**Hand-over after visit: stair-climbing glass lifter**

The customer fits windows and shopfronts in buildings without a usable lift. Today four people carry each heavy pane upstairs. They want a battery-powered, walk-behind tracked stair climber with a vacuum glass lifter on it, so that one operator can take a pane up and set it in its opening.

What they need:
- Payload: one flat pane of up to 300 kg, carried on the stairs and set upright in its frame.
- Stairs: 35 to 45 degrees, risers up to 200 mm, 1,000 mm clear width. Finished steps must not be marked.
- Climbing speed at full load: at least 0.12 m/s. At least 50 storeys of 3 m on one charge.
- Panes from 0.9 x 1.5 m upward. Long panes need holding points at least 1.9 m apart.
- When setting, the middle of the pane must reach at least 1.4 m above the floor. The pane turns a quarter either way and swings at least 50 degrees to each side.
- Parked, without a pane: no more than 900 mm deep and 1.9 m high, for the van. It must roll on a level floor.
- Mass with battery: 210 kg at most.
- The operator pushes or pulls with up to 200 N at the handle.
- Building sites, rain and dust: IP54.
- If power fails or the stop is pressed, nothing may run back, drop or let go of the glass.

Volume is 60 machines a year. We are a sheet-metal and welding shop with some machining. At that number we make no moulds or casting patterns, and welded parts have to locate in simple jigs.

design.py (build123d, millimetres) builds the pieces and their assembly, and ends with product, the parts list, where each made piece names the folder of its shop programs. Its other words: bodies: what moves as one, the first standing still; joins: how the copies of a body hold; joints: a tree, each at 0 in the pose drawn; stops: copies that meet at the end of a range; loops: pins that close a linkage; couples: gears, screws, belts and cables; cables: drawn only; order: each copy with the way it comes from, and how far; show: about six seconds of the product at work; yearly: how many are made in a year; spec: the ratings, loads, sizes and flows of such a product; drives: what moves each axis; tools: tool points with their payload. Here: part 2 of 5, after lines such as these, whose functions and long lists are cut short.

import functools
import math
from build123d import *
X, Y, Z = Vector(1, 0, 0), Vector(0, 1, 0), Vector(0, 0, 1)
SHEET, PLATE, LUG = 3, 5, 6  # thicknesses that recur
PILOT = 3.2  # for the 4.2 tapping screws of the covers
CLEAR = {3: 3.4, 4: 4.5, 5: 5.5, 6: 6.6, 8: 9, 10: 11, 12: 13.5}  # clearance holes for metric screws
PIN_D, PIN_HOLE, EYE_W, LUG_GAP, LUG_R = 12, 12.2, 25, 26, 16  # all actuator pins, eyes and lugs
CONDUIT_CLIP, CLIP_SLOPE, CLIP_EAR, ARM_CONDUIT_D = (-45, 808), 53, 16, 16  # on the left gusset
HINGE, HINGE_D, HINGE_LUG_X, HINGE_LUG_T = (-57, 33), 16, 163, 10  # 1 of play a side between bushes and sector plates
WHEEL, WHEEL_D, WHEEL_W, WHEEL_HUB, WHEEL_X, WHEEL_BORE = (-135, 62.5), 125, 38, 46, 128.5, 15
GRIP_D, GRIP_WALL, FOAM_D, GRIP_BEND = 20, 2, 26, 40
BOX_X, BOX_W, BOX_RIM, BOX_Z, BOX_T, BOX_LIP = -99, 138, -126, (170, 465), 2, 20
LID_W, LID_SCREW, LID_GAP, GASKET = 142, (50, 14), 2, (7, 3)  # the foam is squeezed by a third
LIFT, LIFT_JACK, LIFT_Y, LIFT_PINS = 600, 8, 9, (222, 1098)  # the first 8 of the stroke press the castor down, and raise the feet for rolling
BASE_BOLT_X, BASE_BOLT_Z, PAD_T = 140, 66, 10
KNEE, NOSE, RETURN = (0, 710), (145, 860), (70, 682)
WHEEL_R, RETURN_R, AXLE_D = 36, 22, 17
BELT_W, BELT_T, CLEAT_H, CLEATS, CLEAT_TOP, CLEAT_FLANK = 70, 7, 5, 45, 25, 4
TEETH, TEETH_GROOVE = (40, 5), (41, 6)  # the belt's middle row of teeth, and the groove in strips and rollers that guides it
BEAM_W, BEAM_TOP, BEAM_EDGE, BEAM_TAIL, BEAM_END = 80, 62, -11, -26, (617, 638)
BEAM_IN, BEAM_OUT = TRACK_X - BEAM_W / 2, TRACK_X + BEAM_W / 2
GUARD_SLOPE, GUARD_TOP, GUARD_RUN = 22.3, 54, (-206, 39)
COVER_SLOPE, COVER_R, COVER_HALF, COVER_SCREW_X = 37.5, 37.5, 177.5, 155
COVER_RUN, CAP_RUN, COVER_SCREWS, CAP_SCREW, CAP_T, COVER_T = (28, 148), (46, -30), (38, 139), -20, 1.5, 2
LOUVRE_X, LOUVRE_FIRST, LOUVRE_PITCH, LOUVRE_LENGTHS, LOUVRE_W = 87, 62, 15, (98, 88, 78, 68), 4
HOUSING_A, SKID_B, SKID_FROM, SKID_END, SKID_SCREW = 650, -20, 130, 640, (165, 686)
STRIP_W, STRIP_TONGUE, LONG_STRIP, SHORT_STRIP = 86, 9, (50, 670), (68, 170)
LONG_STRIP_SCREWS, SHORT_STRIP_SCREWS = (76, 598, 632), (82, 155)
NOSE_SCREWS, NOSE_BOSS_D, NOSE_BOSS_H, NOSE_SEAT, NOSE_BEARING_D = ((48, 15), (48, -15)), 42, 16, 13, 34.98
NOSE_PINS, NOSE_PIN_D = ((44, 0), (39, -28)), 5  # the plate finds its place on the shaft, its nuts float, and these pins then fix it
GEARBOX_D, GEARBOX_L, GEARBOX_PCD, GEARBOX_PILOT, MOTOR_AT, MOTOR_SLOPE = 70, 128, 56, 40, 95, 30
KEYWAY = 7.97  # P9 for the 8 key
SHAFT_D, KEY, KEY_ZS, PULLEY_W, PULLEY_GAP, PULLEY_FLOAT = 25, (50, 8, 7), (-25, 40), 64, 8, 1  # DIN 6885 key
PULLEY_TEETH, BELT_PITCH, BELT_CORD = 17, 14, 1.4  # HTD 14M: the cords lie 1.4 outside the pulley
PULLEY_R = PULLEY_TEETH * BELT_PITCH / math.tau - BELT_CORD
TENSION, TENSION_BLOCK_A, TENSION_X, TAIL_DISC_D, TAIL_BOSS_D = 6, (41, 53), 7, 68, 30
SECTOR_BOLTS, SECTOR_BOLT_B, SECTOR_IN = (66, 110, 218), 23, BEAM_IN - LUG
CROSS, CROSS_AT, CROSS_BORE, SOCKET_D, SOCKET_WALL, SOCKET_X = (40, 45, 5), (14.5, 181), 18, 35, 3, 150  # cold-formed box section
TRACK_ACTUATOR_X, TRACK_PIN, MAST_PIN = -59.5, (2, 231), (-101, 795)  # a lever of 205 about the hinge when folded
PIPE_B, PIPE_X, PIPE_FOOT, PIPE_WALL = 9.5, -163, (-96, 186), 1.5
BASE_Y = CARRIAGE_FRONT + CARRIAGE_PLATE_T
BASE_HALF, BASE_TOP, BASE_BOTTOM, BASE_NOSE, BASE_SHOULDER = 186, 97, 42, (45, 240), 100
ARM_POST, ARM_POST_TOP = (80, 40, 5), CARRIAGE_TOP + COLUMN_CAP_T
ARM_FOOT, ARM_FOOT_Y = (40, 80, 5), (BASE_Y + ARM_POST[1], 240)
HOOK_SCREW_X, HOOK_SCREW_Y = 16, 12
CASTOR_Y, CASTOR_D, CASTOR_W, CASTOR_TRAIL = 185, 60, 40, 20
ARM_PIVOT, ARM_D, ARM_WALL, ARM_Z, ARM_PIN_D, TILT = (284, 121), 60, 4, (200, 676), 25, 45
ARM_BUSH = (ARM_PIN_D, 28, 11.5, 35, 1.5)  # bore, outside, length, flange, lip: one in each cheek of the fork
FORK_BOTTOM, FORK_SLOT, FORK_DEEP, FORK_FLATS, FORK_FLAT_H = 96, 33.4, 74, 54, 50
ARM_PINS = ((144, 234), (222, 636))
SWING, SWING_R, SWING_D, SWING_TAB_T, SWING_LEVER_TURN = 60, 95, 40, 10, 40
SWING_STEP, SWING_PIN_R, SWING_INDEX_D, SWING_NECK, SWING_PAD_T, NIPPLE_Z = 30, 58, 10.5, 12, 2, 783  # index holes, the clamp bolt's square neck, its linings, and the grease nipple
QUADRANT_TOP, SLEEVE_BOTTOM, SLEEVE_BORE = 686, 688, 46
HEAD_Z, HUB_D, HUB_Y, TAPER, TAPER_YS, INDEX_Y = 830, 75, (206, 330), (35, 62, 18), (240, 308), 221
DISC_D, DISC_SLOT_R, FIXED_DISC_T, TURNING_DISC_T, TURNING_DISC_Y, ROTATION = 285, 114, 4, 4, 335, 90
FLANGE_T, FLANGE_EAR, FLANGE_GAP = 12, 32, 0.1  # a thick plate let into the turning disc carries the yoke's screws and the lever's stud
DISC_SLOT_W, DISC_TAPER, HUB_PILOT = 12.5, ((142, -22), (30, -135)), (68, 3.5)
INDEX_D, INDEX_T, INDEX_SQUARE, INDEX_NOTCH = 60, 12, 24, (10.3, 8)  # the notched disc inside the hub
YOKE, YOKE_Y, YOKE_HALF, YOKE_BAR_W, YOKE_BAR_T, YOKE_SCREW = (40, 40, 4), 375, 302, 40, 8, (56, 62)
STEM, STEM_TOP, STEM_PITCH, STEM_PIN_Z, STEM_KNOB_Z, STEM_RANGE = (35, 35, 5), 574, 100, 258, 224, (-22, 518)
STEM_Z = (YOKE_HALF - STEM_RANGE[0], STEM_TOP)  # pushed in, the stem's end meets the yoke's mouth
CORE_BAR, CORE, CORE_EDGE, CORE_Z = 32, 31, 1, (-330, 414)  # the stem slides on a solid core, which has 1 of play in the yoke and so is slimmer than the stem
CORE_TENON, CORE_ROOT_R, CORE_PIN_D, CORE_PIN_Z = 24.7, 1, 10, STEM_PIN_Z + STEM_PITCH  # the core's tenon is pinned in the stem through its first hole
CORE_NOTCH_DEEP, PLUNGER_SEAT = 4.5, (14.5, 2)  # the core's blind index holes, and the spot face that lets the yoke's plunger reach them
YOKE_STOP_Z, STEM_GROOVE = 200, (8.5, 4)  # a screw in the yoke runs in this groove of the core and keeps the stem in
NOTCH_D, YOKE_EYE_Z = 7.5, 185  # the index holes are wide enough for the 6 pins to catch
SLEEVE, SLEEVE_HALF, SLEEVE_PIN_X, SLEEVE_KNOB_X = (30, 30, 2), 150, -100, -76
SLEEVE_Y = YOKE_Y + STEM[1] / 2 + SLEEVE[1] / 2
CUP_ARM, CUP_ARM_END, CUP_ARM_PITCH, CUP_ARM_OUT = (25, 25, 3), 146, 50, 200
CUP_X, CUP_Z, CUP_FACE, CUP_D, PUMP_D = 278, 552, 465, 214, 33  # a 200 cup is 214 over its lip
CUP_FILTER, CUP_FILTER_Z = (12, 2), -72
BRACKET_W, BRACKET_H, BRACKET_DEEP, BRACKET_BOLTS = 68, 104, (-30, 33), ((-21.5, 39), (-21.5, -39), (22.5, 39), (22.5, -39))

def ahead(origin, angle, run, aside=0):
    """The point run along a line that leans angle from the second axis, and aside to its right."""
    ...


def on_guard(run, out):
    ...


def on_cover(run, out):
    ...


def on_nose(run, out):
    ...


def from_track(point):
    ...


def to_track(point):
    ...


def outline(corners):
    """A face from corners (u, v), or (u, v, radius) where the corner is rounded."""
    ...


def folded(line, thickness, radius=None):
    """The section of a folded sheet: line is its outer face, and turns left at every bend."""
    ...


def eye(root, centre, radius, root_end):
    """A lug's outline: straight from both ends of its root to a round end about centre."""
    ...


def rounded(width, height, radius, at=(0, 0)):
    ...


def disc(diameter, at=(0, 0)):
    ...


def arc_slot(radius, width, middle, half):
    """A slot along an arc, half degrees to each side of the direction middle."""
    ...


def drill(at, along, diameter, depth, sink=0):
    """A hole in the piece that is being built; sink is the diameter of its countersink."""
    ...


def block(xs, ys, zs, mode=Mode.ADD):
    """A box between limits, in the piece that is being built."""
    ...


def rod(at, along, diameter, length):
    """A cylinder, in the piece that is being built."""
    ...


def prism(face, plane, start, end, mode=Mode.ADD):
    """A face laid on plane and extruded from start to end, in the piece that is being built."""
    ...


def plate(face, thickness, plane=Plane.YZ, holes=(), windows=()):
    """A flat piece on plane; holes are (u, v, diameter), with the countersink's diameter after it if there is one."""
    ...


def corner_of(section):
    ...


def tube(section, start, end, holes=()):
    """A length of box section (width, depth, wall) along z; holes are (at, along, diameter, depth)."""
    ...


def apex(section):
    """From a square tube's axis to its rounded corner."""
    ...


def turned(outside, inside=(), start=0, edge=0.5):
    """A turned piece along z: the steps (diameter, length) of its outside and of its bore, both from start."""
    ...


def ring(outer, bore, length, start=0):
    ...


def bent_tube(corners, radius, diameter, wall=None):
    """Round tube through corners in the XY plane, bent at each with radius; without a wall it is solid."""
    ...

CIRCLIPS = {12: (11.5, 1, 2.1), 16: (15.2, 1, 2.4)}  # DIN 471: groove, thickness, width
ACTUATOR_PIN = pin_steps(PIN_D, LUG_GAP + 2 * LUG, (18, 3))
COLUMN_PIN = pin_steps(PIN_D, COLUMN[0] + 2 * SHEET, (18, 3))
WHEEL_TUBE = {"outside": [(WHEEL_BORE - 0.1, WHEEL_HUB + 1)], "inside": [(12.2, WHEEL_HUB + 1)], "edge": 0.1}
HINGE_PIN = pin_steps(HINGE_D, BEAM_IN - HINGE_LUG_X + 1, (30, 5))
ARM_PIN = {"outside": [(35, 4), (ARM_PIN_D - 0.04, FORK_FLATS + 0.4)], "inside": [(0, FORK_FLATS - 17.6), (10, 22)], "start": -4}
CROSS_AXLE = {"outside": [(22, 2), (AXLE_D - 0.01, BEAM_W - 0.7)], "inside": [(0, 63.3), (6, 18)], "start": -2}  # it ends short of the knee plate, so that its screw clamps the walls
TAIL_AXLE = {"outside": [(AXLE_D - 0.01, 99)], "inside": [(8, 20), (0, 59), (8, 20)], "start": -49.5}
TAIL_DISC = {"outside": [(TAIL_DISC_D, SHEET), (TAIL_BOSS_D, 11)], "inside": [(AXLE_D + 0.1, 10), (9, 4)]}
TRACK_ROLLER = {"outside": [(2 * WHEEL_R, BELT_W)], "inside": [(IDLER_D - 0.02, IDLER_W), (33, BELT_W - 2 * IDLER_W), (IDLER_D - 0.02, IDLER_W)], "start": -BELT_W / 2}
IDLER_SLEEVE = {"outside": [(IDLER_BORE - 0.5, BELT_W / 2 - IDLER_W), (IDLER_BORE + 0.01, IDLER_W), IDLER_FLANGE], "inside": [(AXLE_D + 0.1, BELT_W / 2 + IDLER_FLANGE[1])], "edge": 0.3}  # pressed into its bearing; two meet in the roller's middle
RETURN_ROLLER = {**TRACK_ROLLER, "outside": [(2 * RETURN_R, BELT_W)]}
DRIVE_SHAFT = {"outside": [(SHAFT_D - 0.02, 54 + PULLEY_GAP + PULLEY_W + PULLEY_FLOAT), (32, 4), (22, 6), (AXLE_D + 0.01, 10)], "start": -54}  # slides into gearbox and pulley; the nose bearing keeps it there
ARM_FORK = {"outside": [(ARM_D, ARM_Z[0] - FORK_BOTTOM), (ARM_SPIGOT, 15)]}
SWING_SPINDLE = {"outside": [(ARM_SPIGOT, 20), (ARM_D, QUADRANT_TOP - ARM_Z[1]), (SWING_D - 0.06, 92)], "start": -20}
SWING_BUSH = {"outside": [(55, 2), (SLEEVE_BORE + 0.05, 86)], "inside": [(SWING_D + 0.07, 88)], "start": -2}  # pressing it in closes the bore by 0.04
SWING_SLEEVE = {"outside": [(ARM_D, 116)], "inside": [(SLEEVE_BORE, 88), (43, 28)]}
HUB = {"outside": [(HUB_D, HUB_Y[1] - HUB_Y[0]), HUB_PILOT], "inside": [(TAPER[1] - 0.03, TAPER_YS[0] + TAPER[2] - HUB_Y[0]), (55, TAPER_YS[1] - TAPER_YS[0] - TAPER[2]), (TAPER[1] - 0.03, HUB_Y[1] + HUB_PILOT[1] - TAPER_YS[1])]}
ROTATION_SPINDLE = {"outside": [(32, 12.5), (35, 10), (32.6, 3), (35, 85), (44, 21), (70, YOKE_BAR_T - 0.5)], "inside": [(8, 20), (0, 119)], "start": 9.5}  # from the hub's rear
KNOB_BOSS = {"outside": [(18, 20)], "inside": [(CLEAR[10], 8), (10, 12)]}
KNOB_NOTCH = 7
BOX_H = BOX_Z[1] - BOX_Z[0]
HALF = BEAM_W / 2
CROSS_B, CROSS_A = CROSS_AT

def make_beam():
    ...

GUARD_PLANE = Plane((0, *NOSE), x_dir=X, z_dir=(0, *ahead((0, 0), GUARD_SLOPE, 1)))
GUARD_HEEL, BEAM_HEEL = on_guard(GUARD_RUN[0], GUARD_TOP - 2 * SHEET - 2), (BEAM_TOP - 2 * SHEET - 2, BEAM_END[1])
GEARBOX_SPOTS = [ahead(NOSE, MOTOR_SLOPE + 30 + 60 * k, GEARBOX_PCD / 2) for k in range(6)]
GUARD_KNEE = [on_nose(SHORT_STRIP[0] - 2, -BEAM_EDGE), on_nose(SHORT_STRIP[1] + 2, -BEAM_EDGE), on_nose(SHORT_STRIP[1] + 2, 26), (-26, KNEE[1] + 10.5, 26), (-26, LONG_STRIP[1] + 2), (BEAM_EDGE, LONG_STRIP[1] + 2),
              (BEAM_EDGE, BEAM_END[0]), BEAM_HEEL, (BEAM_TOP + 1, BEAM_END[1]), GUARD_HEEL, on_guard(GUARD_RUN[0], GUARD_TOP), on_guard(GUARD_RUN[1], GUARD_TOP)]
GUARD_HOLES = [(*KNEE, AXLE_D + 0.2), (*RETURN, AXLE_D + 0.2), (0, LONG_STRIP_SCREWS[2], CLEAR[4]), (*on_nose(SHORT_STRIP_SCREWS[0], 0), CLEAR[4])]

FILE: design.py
def make_guard():
    """The right nose guard: its top and its outer leg."""
    end = GUARD_RUN[1]
    with BuildPart() as guard:
        prism(folded([(HALF, -200), (HALF, GUARD_TOP), (SHEET - HALF, GUARD_TOP)], SHEET), GUARD_PLANE, -320, end)
        prism(outline(GUARD_KNEE + [on_guard(end, 40), on_guard(16, 27), NOSE, on_nose(22, 24), on_nose(SHORT_STRIP[0] - 2, 28)]), Plane.YZ, -HALF, HALF, Mode.INTERSECT)
        for b, a, diameter in GUARD_HOLES + [(*NOSE, GEARBOX_D - 2)] + [(*on_nose(*spot), 8) for spot in NOSE_SCREWS] + [(*on_nose(*spot), NOSE_PIN_D) for spot in NOSE_PINS]:
            drill((HALF, b, a), -X, diameter, SHEET)
    return guard.part


def make_housing_side():
    """Closes the guard on the inside, and carries the gear motor."""
    corners = GUARD_KNEE + [on_guard(GUARD_RUN[1], 0), (*on_cover(-42, COVER_R), 36), on_cover(64, COVER_R)]
    return plate(outline(corners), SHEET, holes=GUARD_HOLES + [(*NOSE, GEARBOX_PILOT + 0.2), (*on_nose(SHORT_STRIP_SCREWS[1], 0), CLEAR[4])] + [(*spot, CLEAR[5]) for spot in GEARBOX_SPOTS])


def mirrored(piece):
    with BuildPart() as part:
        add(piece)
        mirror(about=Plane.YZ, mode=Mode.REPLACE)
    return part.part


def make_right_beam():
    return make_beam()


def make_left_beam():
    return mirrored(make_beam())


def make_right_guard():
    return make_guard()


def make_left_guard():
    return mirrored(make_guard())


GUARD_END_FOOT = Vector(0, BEAM_TOP + 1, BEAM_END[1])
GUARD_END_RUN = Vector(0, *GUARD_HEEL) - GUARD_END_FOOT


def make_guard_end():
    return plate(rounded(BEAM_W - 2 * SHEET, GUARD_END_RUN.length, 1, (0, GUARD_END_RUN.length / 2)), SHEET, Plane.XY)


def make_housing():
    lip, top = SKID_B + SHEET, on_guard(-10, COVER_R)
    corner = on_guard(-10 - (top[1] - HOUSING_A) / math.cos(math.radians(GUARD_SLOPE)), COVER_R)
    with BuildPart() as housing:
        prism(folded([(lip, SKID_SCREW[1] + 10), (lip, HOUSING_A), corner, top], SHEET), Plane.YZ, -BEAM_IN, BEAM_IN)
        for side, xs in ((-1, (-BEAM_IN, -COVER_HALF)), (1, (COVER_HALF, BEAM_IN))):
            block(xs, (lip, BEAM_EDGE + 2), (HOUSING_A, KNEE[1]), Mode.SUBTRACT)
            drill((side * SKID_SCREW[0], lip, SKID_SCREW[1]), Y, 4, SHEET)
        for x in (-COVER_SCREW_X, 0, COVER_SCREW_X):
            drill((x, *on_guard(CAP_SCREW, COVER_R)), -GUARD_PLANE.y_dir, 4, SHEET)
        drill((PIPE_X, PIPE_B, HOUSING_A), Z, GRIP_D + 0.5, SHEET)
    return housing.part


COVER_OUT = Vector(0, *ahead((0, 0), COVER_SLOPE + 180, 0, 1))
COVER_PLANE = Plane((0, *on_cover(0, COVER_R - COVER_T)), x_dir=-X, z_dir=COVER_OUT)  # its y runs from the nose toward the knee


def make_nose_cap():
    r = COVER_R + CAP_T
    with BuildPart() as cap:
        with BuildSketch(Plane.YZ):
            with BuildLine():
                for radius in (r, COVER_R):
                    Line(on_guard(CAP_RUN[1], radius), on_guard(0, radius))
                    ThreePointArc(on_guard(0, radius), ahead(NOSE, MOTOR_SLOPE, radius), on_cover(0, radius))
                    Line(on_cover(0, radius), on_cover(CAP_RUN[0], radius))
                Line(on_guard(CAP_RUN[1], r), on_guard(CAP_RUN[1], COVER_R))
                Line(on_cover(CAP_RUN[0], r), on_cover(CAP_RUN[0], COVER_R))
            make_face()
        extrude(amount=BEAM_IN - 0.5, both=True)
        for x in (-COVER_SCREW_X, 0, COVER_SCREW_X):
            drill((x, *on_guard(CAP_SCREW, r)), -GUARD_PLANE.y_dir, CLEAR[4], CAP_T)
            drill((x, *on_cover(COVER_SCREWS[0], r)), -COVER_OUT, CLEAR[4], CAP_T)
    return cap.part


def make_louvre_cover():
    holes = [(x, run, d) for x in (-COVER_SCREW_X, 0, COVER_SCREW_X) for run, d in zip(COVER_SCREWS, (PILOT, CLEAR[4]))]
    slots = [rounded(length, LOUVRE_W, LOUVRE_W / 2, (side * LOUVRE_X, LOUVRE_FIRST + k * LOUVRE_PITCH)) for side in (-1, 1) for k, length in enumerate(LOUVRE_LENGTHS)]
    return plate(rounded(2 * COVER_HALF, COVER_RUN[1] - COVER_RUN[0], 3, (0, sum(COVER_RUN) / 2)), COVER_T, Plane.XY, holes, slots)


def make_skid_plate():
    out = COVER_R - COVER_T
    knee = on_cover((on_cover(0, out)[0] - SKID_B) / math.sin(math.radians(COVER_SLOPE)), out)
    with BuildPart() as skid:
        prism(folded([on_cover(SKID_FROM, out), knee, (SKID_B, SKID_END)], SHEET), Plane.YZ, -COVER_HALF, COVER_HALF)
        for x in (-COVER_SCREW_X, 0, COVER_SCREW_X):
            drill((x, *on_cover(COVER_SCREWS[1], out)), -COVER_OUT, 4, SHEET)
        for side in (-1, 1):
            drill((side * SKID_SCREW[0], SKID_B, SKID_SCREW[1]), Y, CLEAR[4], SHEET)
    return skid.part


STRIP_TONGUE_W = BEAM_W - 2 * SHEET - 0.4


def guide_strip(start, end, screws):
    """The belt slides on its face at y = -WHEEL_R; its shoulders bear on the edges of the beam's legs."""
    with BuildPart() as strip:
        block((-STRIP_W / 2, STRIP_W / 2), (-WHEEL_R, BEAM_EDGE), (start, end))
        block((-STRIP_TONGUE_W / 2, STRIP_TONGUE_W / 2), (BEAM_EDGE, STRIP_TONGUE), (start, end))
        block((-TEETH_GROOVE[0] / 2, TEETH_GROOVE[0] / 2), (-WHEEL_R, TEETH_GROOVE[1] - WHEEL_R), (start, end), Mode.SUBTRACT)
        for side in (-1, 1):
            for a in screws:
                drill((side * STRIP_TONGUE_W / 2, 0, a), -side * X, 3.2, 20)
    return strip.part


def make_long_strip():
    return guide_strip(*LONG_STRIP, LONG_STRIP_SCREWS)


def make_short_strip():
    return guide_strip(-SHORT_STRIP[1], -SHORT_STRIP[0], [-run for run in SHORT_STRIP_SCREWS])


def nose_plate_face():
    return eye((-24, -62), (0, 0), 32, (38, -57))


def make_right_nose_plate():
    with BuildPart() as part:
        prism(nose_plate_face(), Plane.YZ, 0, PLATE)
        rod((0, 0, 0), X, NOSE_BOSS_D, NOSE_BOSS_H)
        drill((0, 0, 0), X, NOSE_BEARING_D, NOSE_SEAT)  # 6003 bearing
        drill((0, 0, 0), X, 29, NOSE_SEAT + 1)
        drill((0, 0, 0), X, 6, NOSE_BOSS_H)
        for run, out in NOSE_SCREWS:
            drill((PLATE, -out, -run), -X, CLEAR[6], PLATE, 13.5)
        for run, out in NOSE_PINS:
            drill((PLATE, -out, -run), -X, NOSE_PIN_D, PLATE)
    return part.part


def make_left_nose_plate():
    return mirrored(make_right_nose_plate())


def make_right_knee_plate():
    end = SHORT_STRIP[1] + 2
    corners = [(BEAM_EDGE + 1, 640), (102, 679, 20), on_nose(142, -8), on_nose(102, -8), on_nose(102, 10), on_nose(end, 10), on_nose(end, 31), (-31, KNEE[1] + 12.5, 31), (-31, LONG_STRIP[1] + 2), (BEAM_EDGE + 1, LONG_STRIP[1] + 2)]
    return plate(outline(corners), PLATE, holes=[(*spot, CLEAR[6], 13.5) for spot in (KNEE, RETURN)])


def make_left_knee_plate():
    return mirrored(make_right_knee_plate())


def make_tension_block():
    return plate(rounded(14, 16, 0, (7, 0)), TENSION_BLOCK_A[1] - TENSION_BLOCK_A[0], Plane.XY, [(TENSION_X, 0, 6)])


def make_tail_disc():
    return turned(**TAIL_DISC)


def make_tail_axle():
    return turned(**TAIL_AXLE)


def make_cross_axle():
    return turned(**CROSS_AXLE)


def make_track_roller():
    wide, deep = TEETH_GROOVE
    groove = ring(2 * WHEEL_R + 2, 2 * (WHEEL_R - deep), wide, -wide / 2)
    with BuildPart() as roller:
        add(turned(**TRACK_ROLLER))
        add(groove, mode=Mode.SUBTRACT)
    return roller.part


def make_return_roller():
    return turned(**RETURN_ROLLER)


def make_idler_sleeve():
    return turned(**IDLER_SLEEVE)


def make_drive_shaft():
    with BuildPart() as shaft:
        add(turned(**DRIVE_SHAFT))
        for z in KEY_ZS:
            prism(rounded(KEYWAY, KEY[0], KEYWAY / 2, (0, z)), Plane.YZ, SHAFT_D / 2 - 4, SHAFT_D, Mode.SUBTRACT)
    return shaft.part


def pulley_section():
    """Toothed bar for a 14 mm pitch belt."""
    with BuildSketch(mode=Mode.PRIVATE) as section:
        Circle(PULLEY_R)
        with PolarLocations(PULLEY_R, PULLEY_TEETH, 180 / PULLEY_TEETH):
            SlotOverall(12, 8.5, mode=Mode.SUBTRACT)
    return section.sketch.face()


def make_drive_pulley():
    with BuildPart() as pulley:
        prism(pulley_section(), Plane.XY, 0, PULLEY_W)
        drill((0, 0, 0), Z, SHAFT_D, PULLEY_W)
        block((0, SHAFT_D / 2 + 3.3), (-KEY[1] / 2, KEY[1] / 2), (0, PULLEY_W), Mode.SUBTRACT)
    return pulley.part


def make_sector_plate():
    b, a = hinge = to_track(HINGE)
    corners = [(b - 14, a - 34, 18), (b + 24, a - 14, 18), (143, 40, 150), (112, 165, 60), (38, 214, 20), (38, 238, 10), (8, 238, 10), (8, 212), (-10, 206, 3), (-10, 157, 3), (12, 128, 10), (12, 54, 6), (42, 24, 30), (44, -24, 20)]
    windows = [outline([(72, -18, 7), (108, -30, 7), (122, 36, 7), (70, 40, 7)]), outline([(70, 62, 7), (120, 58, 7), (100, 140, 12), (70, 160, 7)])]
    return plate(outline(corners), LUG, holes=[(*hinge, HINGE_D)] + [(SECTOR_BOLT_B, a, CLEAR[10]) for a in SECTOR_BOLTS], windows=windows)


CROSS_SEAT = Vector(CROSS_A - PIPE_FOOT[1], PIPE_B - CROSS_B, PIPE_FOOT[0])
CROSS_WAYS = [(-X, CROSS_BORE), (Vector(1, 0, 1).normalized(), GRIP_D)]  # to the seat: from below for the loom, and from above at 45 degrees for its pipe


def make_crossmember():
    return tube(CROSS, -SECTOR_IN, SECTOR_IN, [(CROSS_SEAT, -along, diameter, CROSS[0]) for along, diameter in CROSS_WAYS])


def make_socket():
    return ring(SOCKET_D, SOCKET_D - 2 * SOCKET_WALL, CROSS[1])


def make_track_lug():
    """It stands on the crossmember and reaches down over its outer face."""
    (b, a), top, face = TRACK_PIN, CROSS_A + CROSS[0] / 2, CROSS_B - CROSS[1] / 2
    corners = [(CROSS_B + 12, top), (b + 12, a + 14, 13), (b - 14, a + 14, 13), (face - 9, top - 12, 20), (face - 5, top - 28, 3), (face, top - 28), (face, top)]
    return plate(outline(corners), LUG, holes=[(b, a, PIN_HOLE)])


PIPE_PATH = [PIPE_FOOT, (PIPE_X, PIPE_FOOT[1] + PIPE_FOOT[0] - PIPE_X), (PIPE_X, HOUSING_A + 6)]


def make_cable_pipe():
    return bent_tube(PIPE_PATH, GRIP_BEND, GRIP_D, PIPE_WALL)


def make_actuator_pin():
    return turned(**ACTUATOR_PIN)


def make_column_pin():
    return turned(**COLUMN_PIN)


def make_wheel_tube():
    return turned(**WHEEL_TUBE)


def make_hinge_pin():
    return turned(**HINGE_PIN)


# ---------------------------------------------------------------- glass arm
def make_arm_base():
    with BuildPart() as base:
        prism(folded([(BASE_NOSE[1], BASE_TOP), (BASE_Y, BASE_TOP), (BASE_Y, BASE_BOTTOM)], PLATE), Plane.YZ, -BASE_HALF, BASE_HALF)
        half = [(BASE_HALF, BASE_Y), (BASE_HALF, BASE_SHOULDER, 10), (*BASE_NOSE, 10)]
        prism(outline(half + [(-p[0], *p[1:]) for p in half[::-1]]), Plane.XY, BASE_BOTTOM, BASE_TOP, Mode.INTERSECT)
        for side in (-1, 1):
            drill((side * BASE_BOLT_X, BASE_Y, BASE_BOLT_Z), Y, CLEAR[10], PLATE)
        drill((0, CASTOR_Y, BASE_TOP), -Z, CLEAR[12], PLATE)
    return base.part


def make_arm_post():
    return tube(ARM_POST, BASE_TOP, ARM_POST_TOP)


def make_post_hook():
    rear, front = HOOK_SCREW_Y - 18, BASE_Y + ARM_POST[1]
    return plate(rounded(ARM_POST[0], front - rear, 5, (0, (rear + front) / 2)), SHEET, Plane.XY, [(side * HOOK_SCREW_X, HOOK_SCREW_Y, CLEAR[8]) for side in (-1, 1)])


def make_arm_foot():
    return tube(ARM_FOOT, *ARM_FOOT_Y, [((0, ARM_FOOT[1] / 2, CASTOR_Y), -Y, 24, ARM_FOOT[2])])


EYE_THICK = ARM_FOOT[0] - 2 * ARM_FOOT[2] - 0.2


def pivot_eye_face():
    """About the arm's pivot; the square end is welded into the foot."""
    end, low = ARM_FOOT_Y[1] - ARM_PIVOT[0], BASE_TOP + ARM_FOOT[2] + 0.1 - ARM_PIVOT[1]
    high = low + ARM_FOOT[1] - 2 * ARM_FOOT[2] - 0.2
    return outline([(end - 30, low), (end + 4, low), (22, -23, 18), (22, 12, 20), (end + 2, high, 12), (end - 30, high)])


def make_pivot_eye():
    with BuildPart() as part:
        prism(pivot_eye_face(), Plane.YZ, 0, EYE_THICK)
        drill((0, 0, 0), X, ARM_PIN_D, EYE_THICK)
        drill((EYE_THICK / 2, 0, 0), Y, 8, ARM_PIN_D)  # for the set screw that fixes the pin
    return part.part


def make_foot_lug():
    (y, z), face, top = ARM_PINS[0], ARM_FOOT_Y[0], BASE_TOP + ARM_FOOT[1]
    return plate(outline([(face, top), (y + 40, top), (y + 12, z + 14, 15), (face, z + 16)]), LUG, holes=[(y, z, PIN_HOLE)])


def make_arm_fork():
    with BuildPart() as fork:
        add(turned(**ARM_FORK))
        block((-FORK_SLOT / 2, FORK_SLOT / 2), (-ARM_D, ARM_D), (0, FORK_DEEP), Mode.SUBTRACT)
        for xs in ((-ARM_D, -FORK_FLATS / 2), (FORK_FLATS / 2, ARM_D)):
            block(xs, (-ARM_D, ARM_D), (0, FORK_FLAT_H), Mode.SUBTRACT)
        drill((ARM_D / 2, 0, ARM_PIVOT[1] - FORK_BOTTOM), -X, ARM_BUSH[1], ARM_D)
    return fork.part


def make_arm_pin():
    return turned(**ARM_PIN)


def make_arm_tube():
    return ring(ARM_D, ARM_D - 2 * ARM_WALL, ARM_Z[1] - ARM_Z[0])


def make_arm_lug():
    (y, z), root = ARM_PINS[1], ARM_PIVOT[0] - math.sqrt((ARM_D / 2) ** 2 - (LUG_GAP / 2) ** 2)
    return plate(eye((root, z + 28), (y, z), LUG_R, (root, z - 36)), LUG, holes=[(y, z, PIN_HOLE)])


def make_swing_spindle():
    return turned(**SWING_SPINDLE)


def make_quadrant():
    with BuildSketch() as sector:
        Circle(SWING_R + 17)
        Polygon((0, 0), ahead((0, 0), 162 - SWING, 200), (0, -400), ahead((0, 0), 198 + SWING, 200), align=None, mode=Mode.INTERSECT)
        Circle(ARM_D / 2 + 8)
        fillet(sector.vertices(), 6)
    with BuildSketch() as slot:  # its square ends stop the neck of the clamp bolt
        Circle(SWING_R + SWING_NECK / 2 + 0.75)
        Circle(SWING_R - SWING_NECK / 2 - 0.75, mode=Mode.SUBTRACT)
        left, right = ([ahead((0, 0), 180 + side * SWING, run, side * (SWING_NECK / 2 + 0.05)) for run in (40, 200)] for side in (1, -1))
        add(outline([*left, (0, -400), *right[::-1]]), mode=Mode.INTERSECT)
    index = [(*ahead((0, 0), 180 + angle, SWING_PIN_R), SWING_INDEX_D) for angle in range(-SWING, SWING + 1, SWING_STEP)]
    return plate(sector.sketch.face(), PLATE, Plane.XY, [(0, 0, ARM_D + 0.4), *index], [slot.sketch.face()])


def make_swing_tab():
    with BuildSketch() as tab:
        add(eye((-22, -18), (0, -SWING_R), 18, (22, -18)))
        Circle(ARM_D / 2, mode=Mode.SUBTRACT)
    return plate(tab.sketch.face(), SWING_TAB_T, Plane.XY, [(0, -SWING_R, 12.2), (0, -SWING_PIN_R, 16)])


def make_swing_sleeve():
    with BuildPart() as sleeve:
        add(turned(**SWING_SLEEVE))
        drill((0, -ARM_D, HEAD_Z - SLEEVE_BOTTOM), Y, HUB_D, 2 * ARM_D)  # saddle for the hub
        drill((0, 0, NIPPLE_Z - SLEEVE_BOTTOM), -X, 6, ARM_D)
    return sleeve.part


def make_swing_bush():
    return turned(**SWING_BUSH)


def make_hub():
    with BuildPart() as hub:
        add(turned(**HUB))
        drill((0, -HUB_D / 2, INDEX_Y - HUB_Y[0]), Y, 22, 12)
    return hub.part


def make_fixed_disc():
    (x1, z1), (x2, z2) = DISC_TAPER
    with BuildSketch() as tapered:  # its lower half narrows toward the arm
        Circle(DISC_D / 2)
        add(outline([(x2, -z2, 20), (x1, -z1), (DISC_D, -z1), (DISC_D, -DISC_D), (-DISC_D, -DISC_D), (-DISC_D, -z1), (-x1, -z1), (-x2, -z2, 20)]), mode=Mode.INTERSECT)
    spare = math.degrees((DISC_SLOT_W - 10.1) / 2 / DISC_SLOT_R)  # the slot ends where the M10 stud does
    return plate(tapered.sketch.face(), FIXED_DISC_T, Plane.XY, [(0, 0, HUB_PILOT[0] + 0.2)], [arc_slot(DISC_SLOT_R, DISC_SLOT_W, 270, ROTATION - spare)])


def yoke_flange_face(gap=0):
    """It lies under both yoke bars, and has an ear for the lever's stud."""
    (x, y), ear, tip = (reach + YOKE_BAR_W / 2 for reach in YOKE_SCREW), FLANGE_EAR / 2, -DISC_SLOT_R - FLANGE_EAR / 2
    half = [(x, -y, YOKE_BAR_W / 2), (x, YOKE_BAR_W - y, 10), (YOKE[0], y, 10)]
    with BuildSketch(mode=Mode.PRIVATE) as face:
        add(outline(half + [(-u, -v, r) for u, v, r in half] + [(-ear, -y, 6), (-ear, tip, ear), (ear, tip, ear), (ear, -y, 6)]))
        if gap:
            offset(amount=gap)
    return face.sketch.face()


def make_yoke_flange():
    holes = [(0, 0, 44.3), (0, -DISC_SLOT_R, 10)] + [(side * YOKE_SCREW[0], -side * YOKE_SCREW[1], 12) for side in (-1, 1)]
    return plate(yoke_flange_face(), FLANGE_T, Plane.XY, holes)


def make_turning_disc():
    return plate(disc(DISC_D), TURNING_DISC_T, Plane.XY, windows=[yoke_flange_face(FLANGE_GAP)])


INDEX_SHOULDER = INDEX_Y + INDEX_T / 2 - HUB_Y[0]

def make_rotation_spindle():
    flats = plate(disc(40), INDEX_SHOULDER, Plane.XY, windows=[rounded(INDEX_SQUARE, INDEX_SQUARE, 0)])
    with BuildPart() as spindle:
        add(turned(**ROTATION_SPINDLE))
        add(flats, mode=Mode.SUBTRACT)
    return spindle.part


def make_index_disc():
    with BuildSketch() as notched:
        Circle(INDEX_D / 2)
        with PolarLocations(INDEX_D / 2, 3, 180, 270):  # upright, and a quarter turn each way
            RectangleRounded(2 * INDEX_NOTCH[1], INDEX_NOTCH[0], 0.5, mode=Mode.SUBTRACT)
    return plate(notched.sketch.face(), INDEX_T, Plane.XY, windows=[rounded(INDEX_SQUARE + 0.3, INDEX_SQUARE + 0.3, 1.5)])


# ---------------------------------------------------------------- cup frame
DIAGONAL = Vector(1, 1, 0).normalized()


def make_yoke_tube():
    plunger = [((YOKE[0] / 2, 0, STEM_PIN_Z), -X, *hole) for hole in (PLUNGER_SEAT, (6.2, YOKE[2]))]
    return tube(YOKE, -YOKE_HALF, YOKE_HALF, [*plunger, (DIAGONAL * apex(YOKE) + Z * STEM_KNOB_Z, -DIAGONAL, CLEAR[10], 10), ((0, -YOKE[1] / 2, YOKE_STOP_Z), Y, CLEAR[8], YOKE[2])])


def make_yoke_bar():
    half = YOKE_BAR_W / 2
    return plate(outline([(-YOKE[0], -half), (YOKE_SCREW[0] + half, -half, half), (YOKE_SCREW[0] + half, half, half), (-YOKE[0], half)]), YOKE_BAR_T, Plane.XZ, [(YOKE_SCREW[0], 0, CLEAR[12])])


def make_yoke_eye():
    return plate(eye((0, -8), (11, 0), 9, (0, 8)), SHEET, Plane.XY, holes=[(11, 0, 10)])


def make_knob_boss():
    with BuildPart() as boss:
        add(turned(**KNOB_BOSS))
        prism(outline([(-KNOB_NOTCH, 0), (KNOB_NOTCH, 0), (0, KNOB_NOTCH)]), Plane.YZ, -10, 10, Mode.SUBTRACT)  # sits on the tube's corner
    return boss.part


GROOVE_ENDS = YOKE_STOP_Z - STEM_RANGE[1] + 0.2, YOKE_STOP_Z - STEM_RANGE[0] + 2
CORE_SHOULDER = STEM_Z[0] - CORE_ROOT_R / 2  # the stem's bore lands on the tenon's root radius
CORE_APEX = (CORE - CORE_EDGE) / math.sqrt(2)  # from the axis to a chamfered corner
CORE_NOTCHES = [(CORE / 2, 0, STEM_PIN_Z - k * STEM_PITCH) for k in range(6)]


def stem_groove_face():
    return rounded(STEM_GROOVE[0], GROOVE_ENDS[1] - GROOVE_ENDS[0] + STEM_GROOVE[0], STEM_GROOVE[0] / 2, (0, sum(GROOVE_ENDS) / 2))


def make_stem():
    return tube(STEM, *STEM_Z, [((STEM[0] / 2, 0, z), -X, CORE_PIN_D, depth) for z, depth in ((CORE_PIN_Z, STEM[0]), (CORE_PIN_Z + STEM_PITCH, STEM[2]))])


def make_stem_core():
    half = CORE / 2
    with BuildPart() as core:
        prism(rounded(CORE, CORE, 0), Plane.XY, CORE_Z[0], CORE_SHOULDER)
        prism(rounded(CORE_TENON, CORE_TENON, 0), Plane.XY, CORE_SHOULDER, CORE_Z[1])
        fillet(core.faces().filter_by(Plane.XY).sort_by(Axis.Z)[1].inner_wires()[0].edges(), CORE_ROOT_R)
        levels = core.edges().group_by(Axis.Z)
        chamfer(levels[0] + levels[-1], CORE_EDGE)  # lead-ins at both ends
        prism(rounded(2 * CORE_APEX, 2 * CORE_APEX, 0).rotate(Axis.Z, 45), Plane.XY, *CORE_Z, Mode.INTERSECT)  # the long edges clear the yoke's inside corners
        prism(stem_groove_face(), Plane.XZ, half - STEM_GROOVE[1], half, Mode.SUBTRACT)
        for at in CORE_NOTCHES:
            drill(at, -X, NOTCH_D, CORE_NOTCH_DEEP)
        drill((half, 0, CORE_PIN_Z), -X, CORE_PIN_D, CORE)
    return core.part


def make_stem_cap():
    return plate(rounded(STEM[0], STEM[1], corner_of(STEM)), LUG, Plane.XY, [(0, 0, 6)])


def make_cross_sleeve():
    return tube(SLEEVE, -SLEEVE_HALF, SLEEVE_HALF, [((0, -SLEEVE[1] / 2, SLEEVE_PIN_X), Y, 6.2, SLEEVE[2]), (-DIAGONAL * apex(SLEEVE) + Z * SLEEVE_KNOB_X, DIAGONAL, CLEAR[10], 10)])


def make_cup_arm():
    return tube(CUP_ARM, BRACKET_W / 2 - CUP_X, CUP_ARM_END, [((0, -CUP_ARM[1] / 2, SLEEVE_PIN_X + k * CUP_ARM_PITCH), Y, NOTCH_D, CUP_ARM[2]) for k in range(-2, 5)])


def make_cup_bracket():
    w, h = BRACKET_W / 2, BRACKET_H / 2
    with BuildPart() as bracket:
        prism(folded([(SHEET - w, -h), (w, -h), (w, h), (SHEET - w, h)], SHEET), Plane.XZ, -BRACKET_DEEP[1], -BRACKET_DEEP[0])
        prism(rounded(PUMP_D + 2, 100, PUMP_D / 2 + 1, (0, 50 - PUMP_D / 2 - 1)), Plane.XY, -h, h, Mode.SUBTRACT)
        for y, z in BRACKET_BOLTS:
            drill((w, y, z), -X, CLEAR[5], SHEET)
    return bracket.part


def make_cup_cheek():
    return plate(rounded(BRACKET_DEEP[1] - BRACKET_DEEP[0], BRACKET_H, 3, (sum(BRACKET_DEEP) / 2, 0)), SHEET, holes=[(y, z, CLEAR[5]) for y, z in BRACKET_BOLTS])


# ---------------------------------------------------------------- bought parts, to their outside sizes
CAP_HEADS, BUTTON_HEADS = {3: 5.5, 4: 7, 5: 8.5, 6: 10, 12: 18}, {3: (5.7, 1.65), 4: (7.6, 2.2), 5: (9.5, 2.75), 6: (10.5, 3.3), 8: (14, 4.4), 10: (17.5, 5.5)}
PAN_HEADS, NUTS = {2.9: (5.5, 2.4), 4.2: (8, 3.1)}, {5: (8, 4.7), 12: (18, 10.8)}


def hexagon(across):
    return outline([ahead((0, 0), 30 + 60 * k, across / math.sqrt(3)) for k in range(6)])


@functools.cache
def screw(kind, d, length):
    """ISO 4762 "cap", ISO 7380 "button", ISO 10642 "sunk" or a "tapping" screw."""
    if kind == "cap":
        top, head = d, [(d / 2, 0), (CAP_HEADS[d] / 2, 0), (CAP_HEADS[d] / 2, d)]
    elif kind == "sunk":
        top, head = 0, [(d / 2, -0.62 * d), (1.12 * d, 0)]
    else:
        across, top = (BUTTON_HEADS if kind == "button" else PAN_HEADS)[d]
        head = [(d / 2, 0), (across / 2, 0), (across / 2, 0.2 * top), (0.4 * across, 0.65 * top), (0.25 * across, top)]
    point = 0.8 * d if kind == "tapping" else 0.6
    with BuildPart() as part:
        with BuildSketch(Plane.XZ):
            Polygon((0, -length), (0.1 * d if kind == "tapping" else d / 2 - point, -length), (d / 2, point - length), *head, (0, top), align=None)
        revolve(axis=Axis.Z)
        prism(hexagon(0.6 * d), Plane.XY, top - 0.35 * d, top, Mode.SUBTRACT)
    return part.part


def nut(d):
    return plate(hexagon(NUTS[d][0]), NUTS[d][1], Plane.XY, [(0, 0, d)])


def nylon_nut(d, high):
    """ISO 7040."""
    with BuildPart() as part:
        prism(hexagon(NUTS[d][0]), Plane.XY, 0, NUTS[d][1])
        rod((0, 0, 0), Z, 0.9 * NUTS[d][0], high)
        drill((0, 0, 0), Z, d, high)
    return part.part


def make_rivet_nut():
    """As sold: the collar that setting folds behind the wall is not drawn."""
    return turned([(8.9, 14), (13, 1.5)], [(6, 6.5), (7.2, 9)], -14)


def thin_nut(d, across, high):
    return plate(hexagon(across), high, Plane.XY, [(0, 0, d)])


def hexagon_bolt(d, length):
    """ISO 4017."""
    across_flats, head = {6: (10, 4), 10: (16, 6.4), 12: (18, 7.5)}[d]
    with BuildPart() as bolt:
        prism(hexagon(across_flats), Plane.XY, 0, head)
        add(turned([(d, length)], start=-length))
    return bolt.part


def set_screw(d, length):
    """ISO 4026."""
    with BuildPart() as part:
        add(turned([(d, length)], start=-length, edge=0.6))
        prism(hexagon(d / 2), Plane.XY, -0.4 * length, 0, Mode.SUBTRACT)
    return part.part


def make_swing_bolt():
    """DIN 603, M12 x 40."""
    with BuildPart() as bolt:
        with BuildSketch(Plane.XZ):
            with BuildLine():
                Polyline((0, 6.5), (0, 0), (15, 0), (15, 1))
                RadiusArc((15, 1), (0, 6.5), -24)
            make_face()
        revolve(axis=Axis.Z)
        prism(rounded(SWING_NECK, SWING_NECK, 0), Plane.XY, -8, 0)
        add(turned([(12, 32)], start=-40))
    return bolt.part


def spring_pin(d, length):
    """ISO 8752, as driven in, with its slit closed."""
    return turned([(d + 0.04, length)], [(0.62 * d, length)], -length, 0.3)


def make_grease_nipple():
    """DIN 71412 A."""
    with BuildPart() as nipple:
        add(turned([(6, 5.5), (4.5, 6), (6.5, 3), (4, 1)], start=-5.5))
        prism(hexagon(7), Plane.XY, 0, 3)
    return nipple.part


def make_conduit_clip():
    outside = ARM_CONDUIT_D + 5
    with BuildPart() as clip:
        rod((outside / 2, 0, -6), Z, outside, 12)
        block((0, 1.6), (0, CLIP_EAR + 6), (-6, 6))
        drill((outside / 2, 0, -6), Z, ARM_CONDUIT_D, 12)
        drill((0, CLIP_EAR, 0), X, CLEAR[5], 1.6)
    return clip.part


def circlip(d):
    groove, thickness, width = CIRCLIPS[d]
    with BuildPart() as clip:
        add(ring(groove + 2 * width, groove, thickness))
        block((-0.3, 0.3), (-groove, 0), (0, thickness), Mode.SUBTRACT)
    return clip.part


def bearing_inner(bore, shoulder, width):
    return turned([(shoulder, width)], [(bore, width)])


def bearing_outer(shoulder, outside, width):
    return turned([(outside, width)], [(shoulder + 0.2, width)])


def make_roller_stud():
    """The stud and flanges of a cam follower."""
    return turned([(12, 25), (23, 0.5), (20, 14.2), (23, 0.5)], start=-25)


def flanged_bush(bore, outside, length, flange, lip):
    return turned([(flange, lip), (outside, length - lip)], [(bore, length)], -lip)


def make_taper_cone():
    with BuildPart() as cone:
        with BuildSketch(Plane.XZ):
            Polygon((18, 0), (23.5, 0), (23.5, 2.5), (28.7, 4), (26, 16), (21, 18), (17.5, 18), (17.5, 0.5), align=None)
        revolve(axis=Axis.Z)
    return cone.part


def make_taper_cup():
    with BuildPart() as cup:
        with BuildSketch(Plane.XZ):
            Polygon((28.75, 4), (31, 4), (31, 17.4), (30.4, 18), (25.6, 18), align=None)
        revolve(axis=Axis.Z)
    return cup.part


def make_lock_nut():
    with BuildPart() as part:
        add(turned([(52, 6), (44, 2)], [(35, 8)]))
        with PolarLocations(26, 4):
            Box(4, 5, 20, mode=Mode.SUBTRACT)
    return part.part


def make_key():
    return plate(rounded(KEY[0], KEY[1], KEY[1] / 2), KEY[2], Plane.XY)


def tube_plug(section, cap, squeeze):
    width, depth, wall = section
    with BuildPart() as plug:
        prism(rounded(width, depth, corner_of(section)), Plane.XY, 0, cap)
        prism(rounded(width - 2 * wall + squeeze, depth - 2 * wall + squeeze, 1.5), Plane.XY, -14, 0)
        prism(rounded(width - 2 * wall - 4, depth - 2 * wall - 4, 1), Plane.XY, -14, 0, Mode.SUBTRACT)
    return plug.part


def round_plug(cap, stem, high, deep):
    return turned([(stem, deep), (cap, high)], [(stem - 3, deep), (0, high)], -deep)


def make_lid_gasket():
    wide, high = LID_W - 2 * GASKET[0], BOX_H + 2 * BOX_T
    return plate(rounded(LID_W, high + 2 * GASKET[0], 3), GASKET[1], Plane.XY, windows=[rounded(wide, high, 1)])


def grommet(hole, bore, wall):
    """The membrane that closes round its cables is not drawn."""
    return turned([(hole + 2.5, 2), (hole, wall), (hole + 5, 2)], [(bore, wall + 4)], -wall - 2)


def make_wheel():
    with BuildPart() as wheel:
        rod((0, 0, -WHEEL_W / 2), Z, WHEEL_D, WHEEL_W)
        fillet(wheel.edges().filter_by(GeomType.CIRCLE), 6)
        for side in (-1, 1):
            drill((0, 0, side * 5), side * Z, 88, WHEEL_W)
        rod((0, 0, -WHEEL_HUB / 2), Z, 35, WHEEL_HUB)
        drill((0, 0, -WHEEL_HUB / 2), Z, WHEEL_BORE + 0.1, WHEEL_HUB)
    return wheel.part


CASTOR_H = BASE_TOP - PLATE


def make_castor_head():
    return turned([(20, 3), (12, 3.4), (62, 10), (12, 15)], start=-16.4)


def make_castor_fork():
    axle = (CASTOR_TRAIL, CASTOR_D / 2 - CASTOR_H)
    with BuildPart() as fork:
        rod((0, 0, -13.2), Z, 60, 3)
        for x in (-CASTOR_W / 2 - 4, CASTOR_W / 2):
            prism(eye((-17, -13.2), axle, 11, (17, -13.2)), Plane.YZ, x, x + 4)
        rod((-CASTOR_W / 2 - 8, *axle), X, 10, CASTOR_W + 16)
        drill((0, 0, -14), Z, 12.2, 5)
    return fork.part


def make_castor_wheel():
    return turned([(18, 1), (CASTOR_D, CASTOR_W - 2.4), (18, 1)], [(10.1, CASTOR_W - 0.4)], 0.2 - CASTOR_W / 2)


def clamping_lever(d, stud, reach):
    """Its shoulder is on z = 0, the stud points down and the handle toward +x; a negative stud is a tapped hole."""
    hub, high = 2 * d + 1, 3.6 * d + 0.1 * reach
    with BuildPart() as lever:
        if stud > 0:
            add(turned([(d, stud), (hub - 3, 8), (hub, high - 8), (d + 1, 3)], start=-stud))
        else:
            add(turned([(hub - 3, 8), (hub, high - 8), (d + 1, 3)], [(d, -stud), (0, high + 3 + stud)]))
        for run, rise, wide, deep in ((0.2 * hub, 0, 0.75, 14), (0.35 * reach, 0.06, 0.6, 10), (reach, 0.28, 0.68, 8)):
            with BuildSketch(Plane.YZ.offset(run)):
                with Locations((0, high - 8 + rise * reach)):
                    Ellipse(wide * hub / 2, deep / 2)
        loft()
    return lever.part


def star_knob(across, d, stud):
    high, neck = 0.68 * across, 0.34 * across
    with BuildPart() as knob:
        with BuildSketch(Plane.XY.offset(neck)) as star:
            Circle(across / 2)
            with PolarLocations(0.56 * across, 7):
                Circle(0.14 * across, mode=Mode.SUBTRACT)
            fillet(star.vertices(), 0.07 * across)
        extrude(amount=high - neck)
        fillet(knob.edges().group_by(Axis.Z)[-1], 0.04 * across)
        add(turned([(d, stud), (0.38 * across, neck + 1)], start=-stud))
    return knob.part


def round_knob(d, stud, neck):
    return turned([(d, stud), (10, neck), (18, 9)], start=-stud)


def plunger_body(thread, length, across, high, pin):
    return turned(([(thread, length)] if length else []) + [(across, high)], [(pin + 0.1, length + high)], -length)


def knob_plunger(pin, reach, high, neck, knob):
    with BuildPart() as plunger:
        add(turned([(pin, reach + high + 0.2), neck], start=-reach))
        rod((0, 0, high + 0.2 + neck[1]), Z, *knob)
        fillet(plunger.edges().group_by(Axis.Z)[-1], knob[1] / 4)
    return plunger.part


def ring_plunger(pin, reach, high):
    with BuildPart() as plunger:
        add(turned([(pin, reach + high + 0.2), (pin + 3, 6)], start=-reach))
        with Locations(Location((0, 0, high + 15), (90, 0, 0))):
            Torus(11.5, 1.2)
    return plunger.part


def make_eye_bolt():
    with BuildPart() as bolt:
        add(turned([(6, 10), (16, 5)], start=-10))
        with Locations(Location((0, 0, 16), (90, 0, 0))):
            Torus(10.5, 2.8)
    return bolt.part


ACTUATOR_BASE, ACTUATOR_NECK, ACTUATOR_MOTOR, ACTUATOR_TUBE, ROD_D, TIE_ZS = 24, 92, (59, 248), (46, 48, 9), 30, (258, 296)
TRACK_PINS = (from_track(TRACK_PIN), MAST_PIN)
TRACK_CLOSED, LIFT_CLOSED, ARM_CLOSED = math.dist(*TRACK_PINS), LIFT_PINS[1] - LIFT_PINS[0], math.dist(*ARM_PINS)


def actuator_eye(z):
    prism(eye((-13, z + (ACTUATOR_BASE if z == 0 else -30)), (0, z), 13, (13, z + (ACTUATOR_BASE if z == 0 else -30))), Plane.YZ, -EYE_W / 2, EYE_W / 2)
    drill((-EYE_W, 0, z), X, PIN_HOLE - 0.1, 2 * EYE_W)


def make_actuator_motor():
    """Gearbox and motor, the same on all three actuators: the rear pin is the origin and lies along x."""
    x, top = ACTUATOR_MOTOR
    with BuildPart() as motor:
        prism(rounded(128, 66, 24, (28, 0)), Plane.XY, ACTUATOR_BASE, ACTUATOR_NECK)
        fillet(motor.edges().group_by(Axis.Z)[0], 8)
        prism(rounded(66, 66, 16, (x, 0)), Plane.XY, ACTUATOR_NECK, top)
        fillet(motor.edges().group_by(Axis.Z)[-1], 4)
        prism(rounded(36, 56, 5, (16, 0)), Plane.XY, top - 18, top - 5)  # the motor's cap grips the tube
        prism(rounded(*ACTUATOR_TUBE), Plane.XY, top - 18, top, Mode.SUBTRACT)
        for (wide, corner, middle), z in (((128, 24, 28), 52), ((66, 16, x), top - 20)):  # the seams of the gear cover and of the cap
            add(plate(rounded(wide + 1, 67, corner, (middle, 0)), 1, Plane.XY.offset(z), windows=[rounded(wide - 2, 64, corner - 1, (middle, 0))]), mode=Mode.SUBTRACT)
        for u in (-14, 50):  # the wells of the cover's screws
            for side in (-1, 1):
                drill((u, side * 29, ACTUATOR_BASE), Z, 10, 20)
        prism(hexagon(6), Plane((x, 0, ACTUATOR_BASE)), 0, 8, Mode.SUBTRACT)  # for winding it by hand
        drill((0, 0, ACTUATOR_BASE), Z, ROD_D, ACTUATOR_NECK - ACTUATOR_BASE)
    return motor.part


def actuator_tube(closed):
    wide, deep, corner = ACTUATOR_TUBE
    with BuildPart() as part:
        prism(rounded(wide, deep, corner), Plane.XY, ACTUATOR_NECK, closed - 46)
        prism(rounded(wide + 2, deep + 2, corner + 1), Plane.XY, closed - 46, closed - 36)  # the wiper's cap
        for x in (-wide / 2, wide / 2):
            for y in (-7, 7):
                block((x - 1.5, x + 1.5), (y - 1.5, y + 1.5), (ACTUATOR_NECK, closed - 46), Mode.SUBTRACT)
        rod((0, 0, ACTUATOR_BASE), Z, ROD_D, ACTUATOR_NECK - ACTUATOR_BASE)
        actuator_eye(0)
        drill((0, 0, ACTUATOR_NECK + 8), Z, ROD_D + 0.1, closed)
    return part.part


def actuator_rod(length, out=0):
    """length: between the pins as it stands, out from its inner end."""
    with BuildPart() as part:
        rod((0, 0, ACTUATOR_NECK + 8 + out), Z, ROD_D, length - 30 - ACTUATOR_NECK - 8 - out)
        actuator_eye(length)
    return part.part


def make_cable_tie():
    wide, deep, corner = ACTUATOR_TUBE
    with BuildPart() as tie:
        prism(rounded(wide + 2.4, deep + 2.4, corner + 1.2), Plane.XY, 0, 3.6)
        block((-3, 3), (-deep / 2 - 5, -deep / 2), (-1, 4.6))
        prism(rounded(wide, deep, corner), Plane.XY, 0, 3.6, Mode.SUBTRACT)
    return tie.part


def make_gearbox():
    """Its flange is on z = 0, and the motor lies toward +x."""
    with BuildPart() as case:
        add(turned([(GEARBOX_D, GEARBOX_L), (GEARBOX_PILOT, SHEET)], [(0, GEARBOX_L - 58), (35.1, 58 + SHEET)], -GEARBOX_L))
        rod((0, 0, -MOTOR_AT), X, 58, 45)
        with PolarLocations(GEARBOX_PCD / 2, 6, 30):
            Cylinder(2.5, 12, align=(Align.CENTER, Align.CENTER, Align.MAX), mode=Mode.SUBTRACT)
    return case.part


def make_gearbox_output():
    with BuildPart() as sleeve:
        add(turned([(35, 57.9 + PULLEY_GAP)], [(0, 2.9), (SHAFT_D, 55 + PULLEY_GAP)], -57.9))
        block((0, SHAFT_D / 2 + 3.3), (-KEY[1] / 2, KEY[1] / 2), (-55, PULLEY_GAP), Mode.SUBTRACT)
    return sleeve.part


def make_track_motor():
    return turned([(76, 125)], start=45)


def make_track_brake():
    return turned([(70, 32)], start=170)


def belt_runs():
    """The belt's toothed side, once round: (length, start, heading, curvature) of each straight and arc."""
    wheels = [(Vector(0, 0), WHEEL_R), (Vector(*KNEE), WHEEL_R), (Vector(*NOSE), PULLEY_R), (Vector(*RETURN), -RETURN_R - BELT_T - CLEAT_H)]
    headings, runs = [], []
    for (one, r1), (two, r2) in zip(wheels, wheels[1:] + wheels[:1]):
        headings.append(math.atan2((two - one).Y, (two - one).X) + math.asin((r2 - r1) / (two - one).length))
    for k, ((one, r1), (two, r2)) in enumerate(zip(wheels, wheels[1:] + wheels[:1])):
        heading, left = headings[k], Vector(-math.sin(headings[k]), math.cos(headings[k]))
        runs.append(((two + left * r2 - one - left * r1).length, one + left * r1, heading, 0))
        runs.append((abs(r2) * (math.copysign(1, r2) * (heading - headings[(k + 1) % 4]) % math.tau), two + left * r2, heading, -1 / r2))
    return runs


def make_belt():
    """Endless. Its row of teeth is drawn as a plain rib, left off where it meshes with the pulley."""
    runs = belt_runs()
    marks = [sum(run[0] for run in runs[:k]) for k in range(len(runs) + 1)]

    def point(s, out):
        k = max(j for j in range(len(runs)) if marks[j] <= s)
        (_, start, heading, bend), s = runs[k], s - marks[k]
        turn = heading + bend * s
        way = Vector(math.sin(turn) - math.sin(heading), math.cos(heading) - math.cos(turn)) / bend if bend else Vector(math.cos(heading), math.sin(heading)) * s
        return start + way + Vector(-math.sin(turn), math.cos(turn)) * out

    def stretch(first, last, out):
        stops = [first, *(m for m in marks if first + 0.01 < m < last - 0.01), last]
        trios = [[point(s, out) for s in (a, (a + b) / 2, b)] for a, b in zip(stops, stops[1:])]
        return [Edge.make_line(a, c) if ((a + c) / 2 - b).length < 1e-5 else Edge.make_three_point_arc(a, b, c) for a, b, c in trios]

    pitch, edges = marks[-1] / CLEATS, []
    for k in range(CLEATS):
        foot, high = k * pitch, BELT_T + CLEAT_H
        rise, fall, end = foot + CLEAT_FLANK, foot + CLEAT_FLANK + CLEAT_TOP, foot + 2 * CLEAT_FLANK + CLEAT_TOP
        edges += [Edge.make_line(point(foot, BELT_T), point(rise, high)), *stretch(rise, fall, high), Edge.make_line(point(fall, high), point(end, BELT_T)), *stretch(end, foot + pitch, BELT_T)]
    ends = marks[4] + 20, marks[3] - 20
    rib = [edge for out in (1, -TEETH[1]) for edge in stretch(ends[0], marks[-1], out) + stretch(0, ends[1], out)] + [Edge.make_line(point(s, 1), point(s, -TEETH[1])) for s in ends]
    with BuildPart() as belt:
        prism(Face(Wire(edges), [Wire(stretch(0, marks[-1], 0))]), Plane.YZ, -BELT_W / 2, BELT_W / 2)
        prism(Face(Wire(rib)), Plane.YZ, -TEETH[0] / 2, TEETH[0] / 2)
    return belt.part


PAD_BACK, PAD_FACE = 41, CUP_FACE - SLEEVE_Y  # from the pump's axis


def make_cup_pad():
    r = CUP_D / 2
    grooves = [p for ring_r in range(92, 10, -13) for p in ((ring_r + 1, PAD_FACE), (ring_r, PAD_FACE - 1), (ring_r - 1, PAD_FACE))]
    with BuildPart() as pad:
        with BuildSketch():
            Polygon((0, PAD_BACK), (r - 24, PAD_BACK), (r - 16, PAD_BACK + 4), (r, PAD_FACE - 3), (r, PAD_FACE), *grooves, (0, PAD_FACE), align=None)
        revolve(axis=Axis.Y)
        for k in range(8):  # radial channels, long and short in turn
            start = 66 if k % 2 else 14
            prism(outline([ahead((0, 0), 45 * k, run, aside) for run, aside in ((start, -0.8), (92, -0.8), (92, 0.8), (start, 0.8))]), Plane.XZ, -PAD_FACE, 1.2 - PAD_FACE, Mode.SUBTRACT)
        drill((0, PAD_FACE, CUP_FILTER_Z), -Y, CUP_FILTER[0], CUP_FILTER[1] + 0.2)
    return pad.part
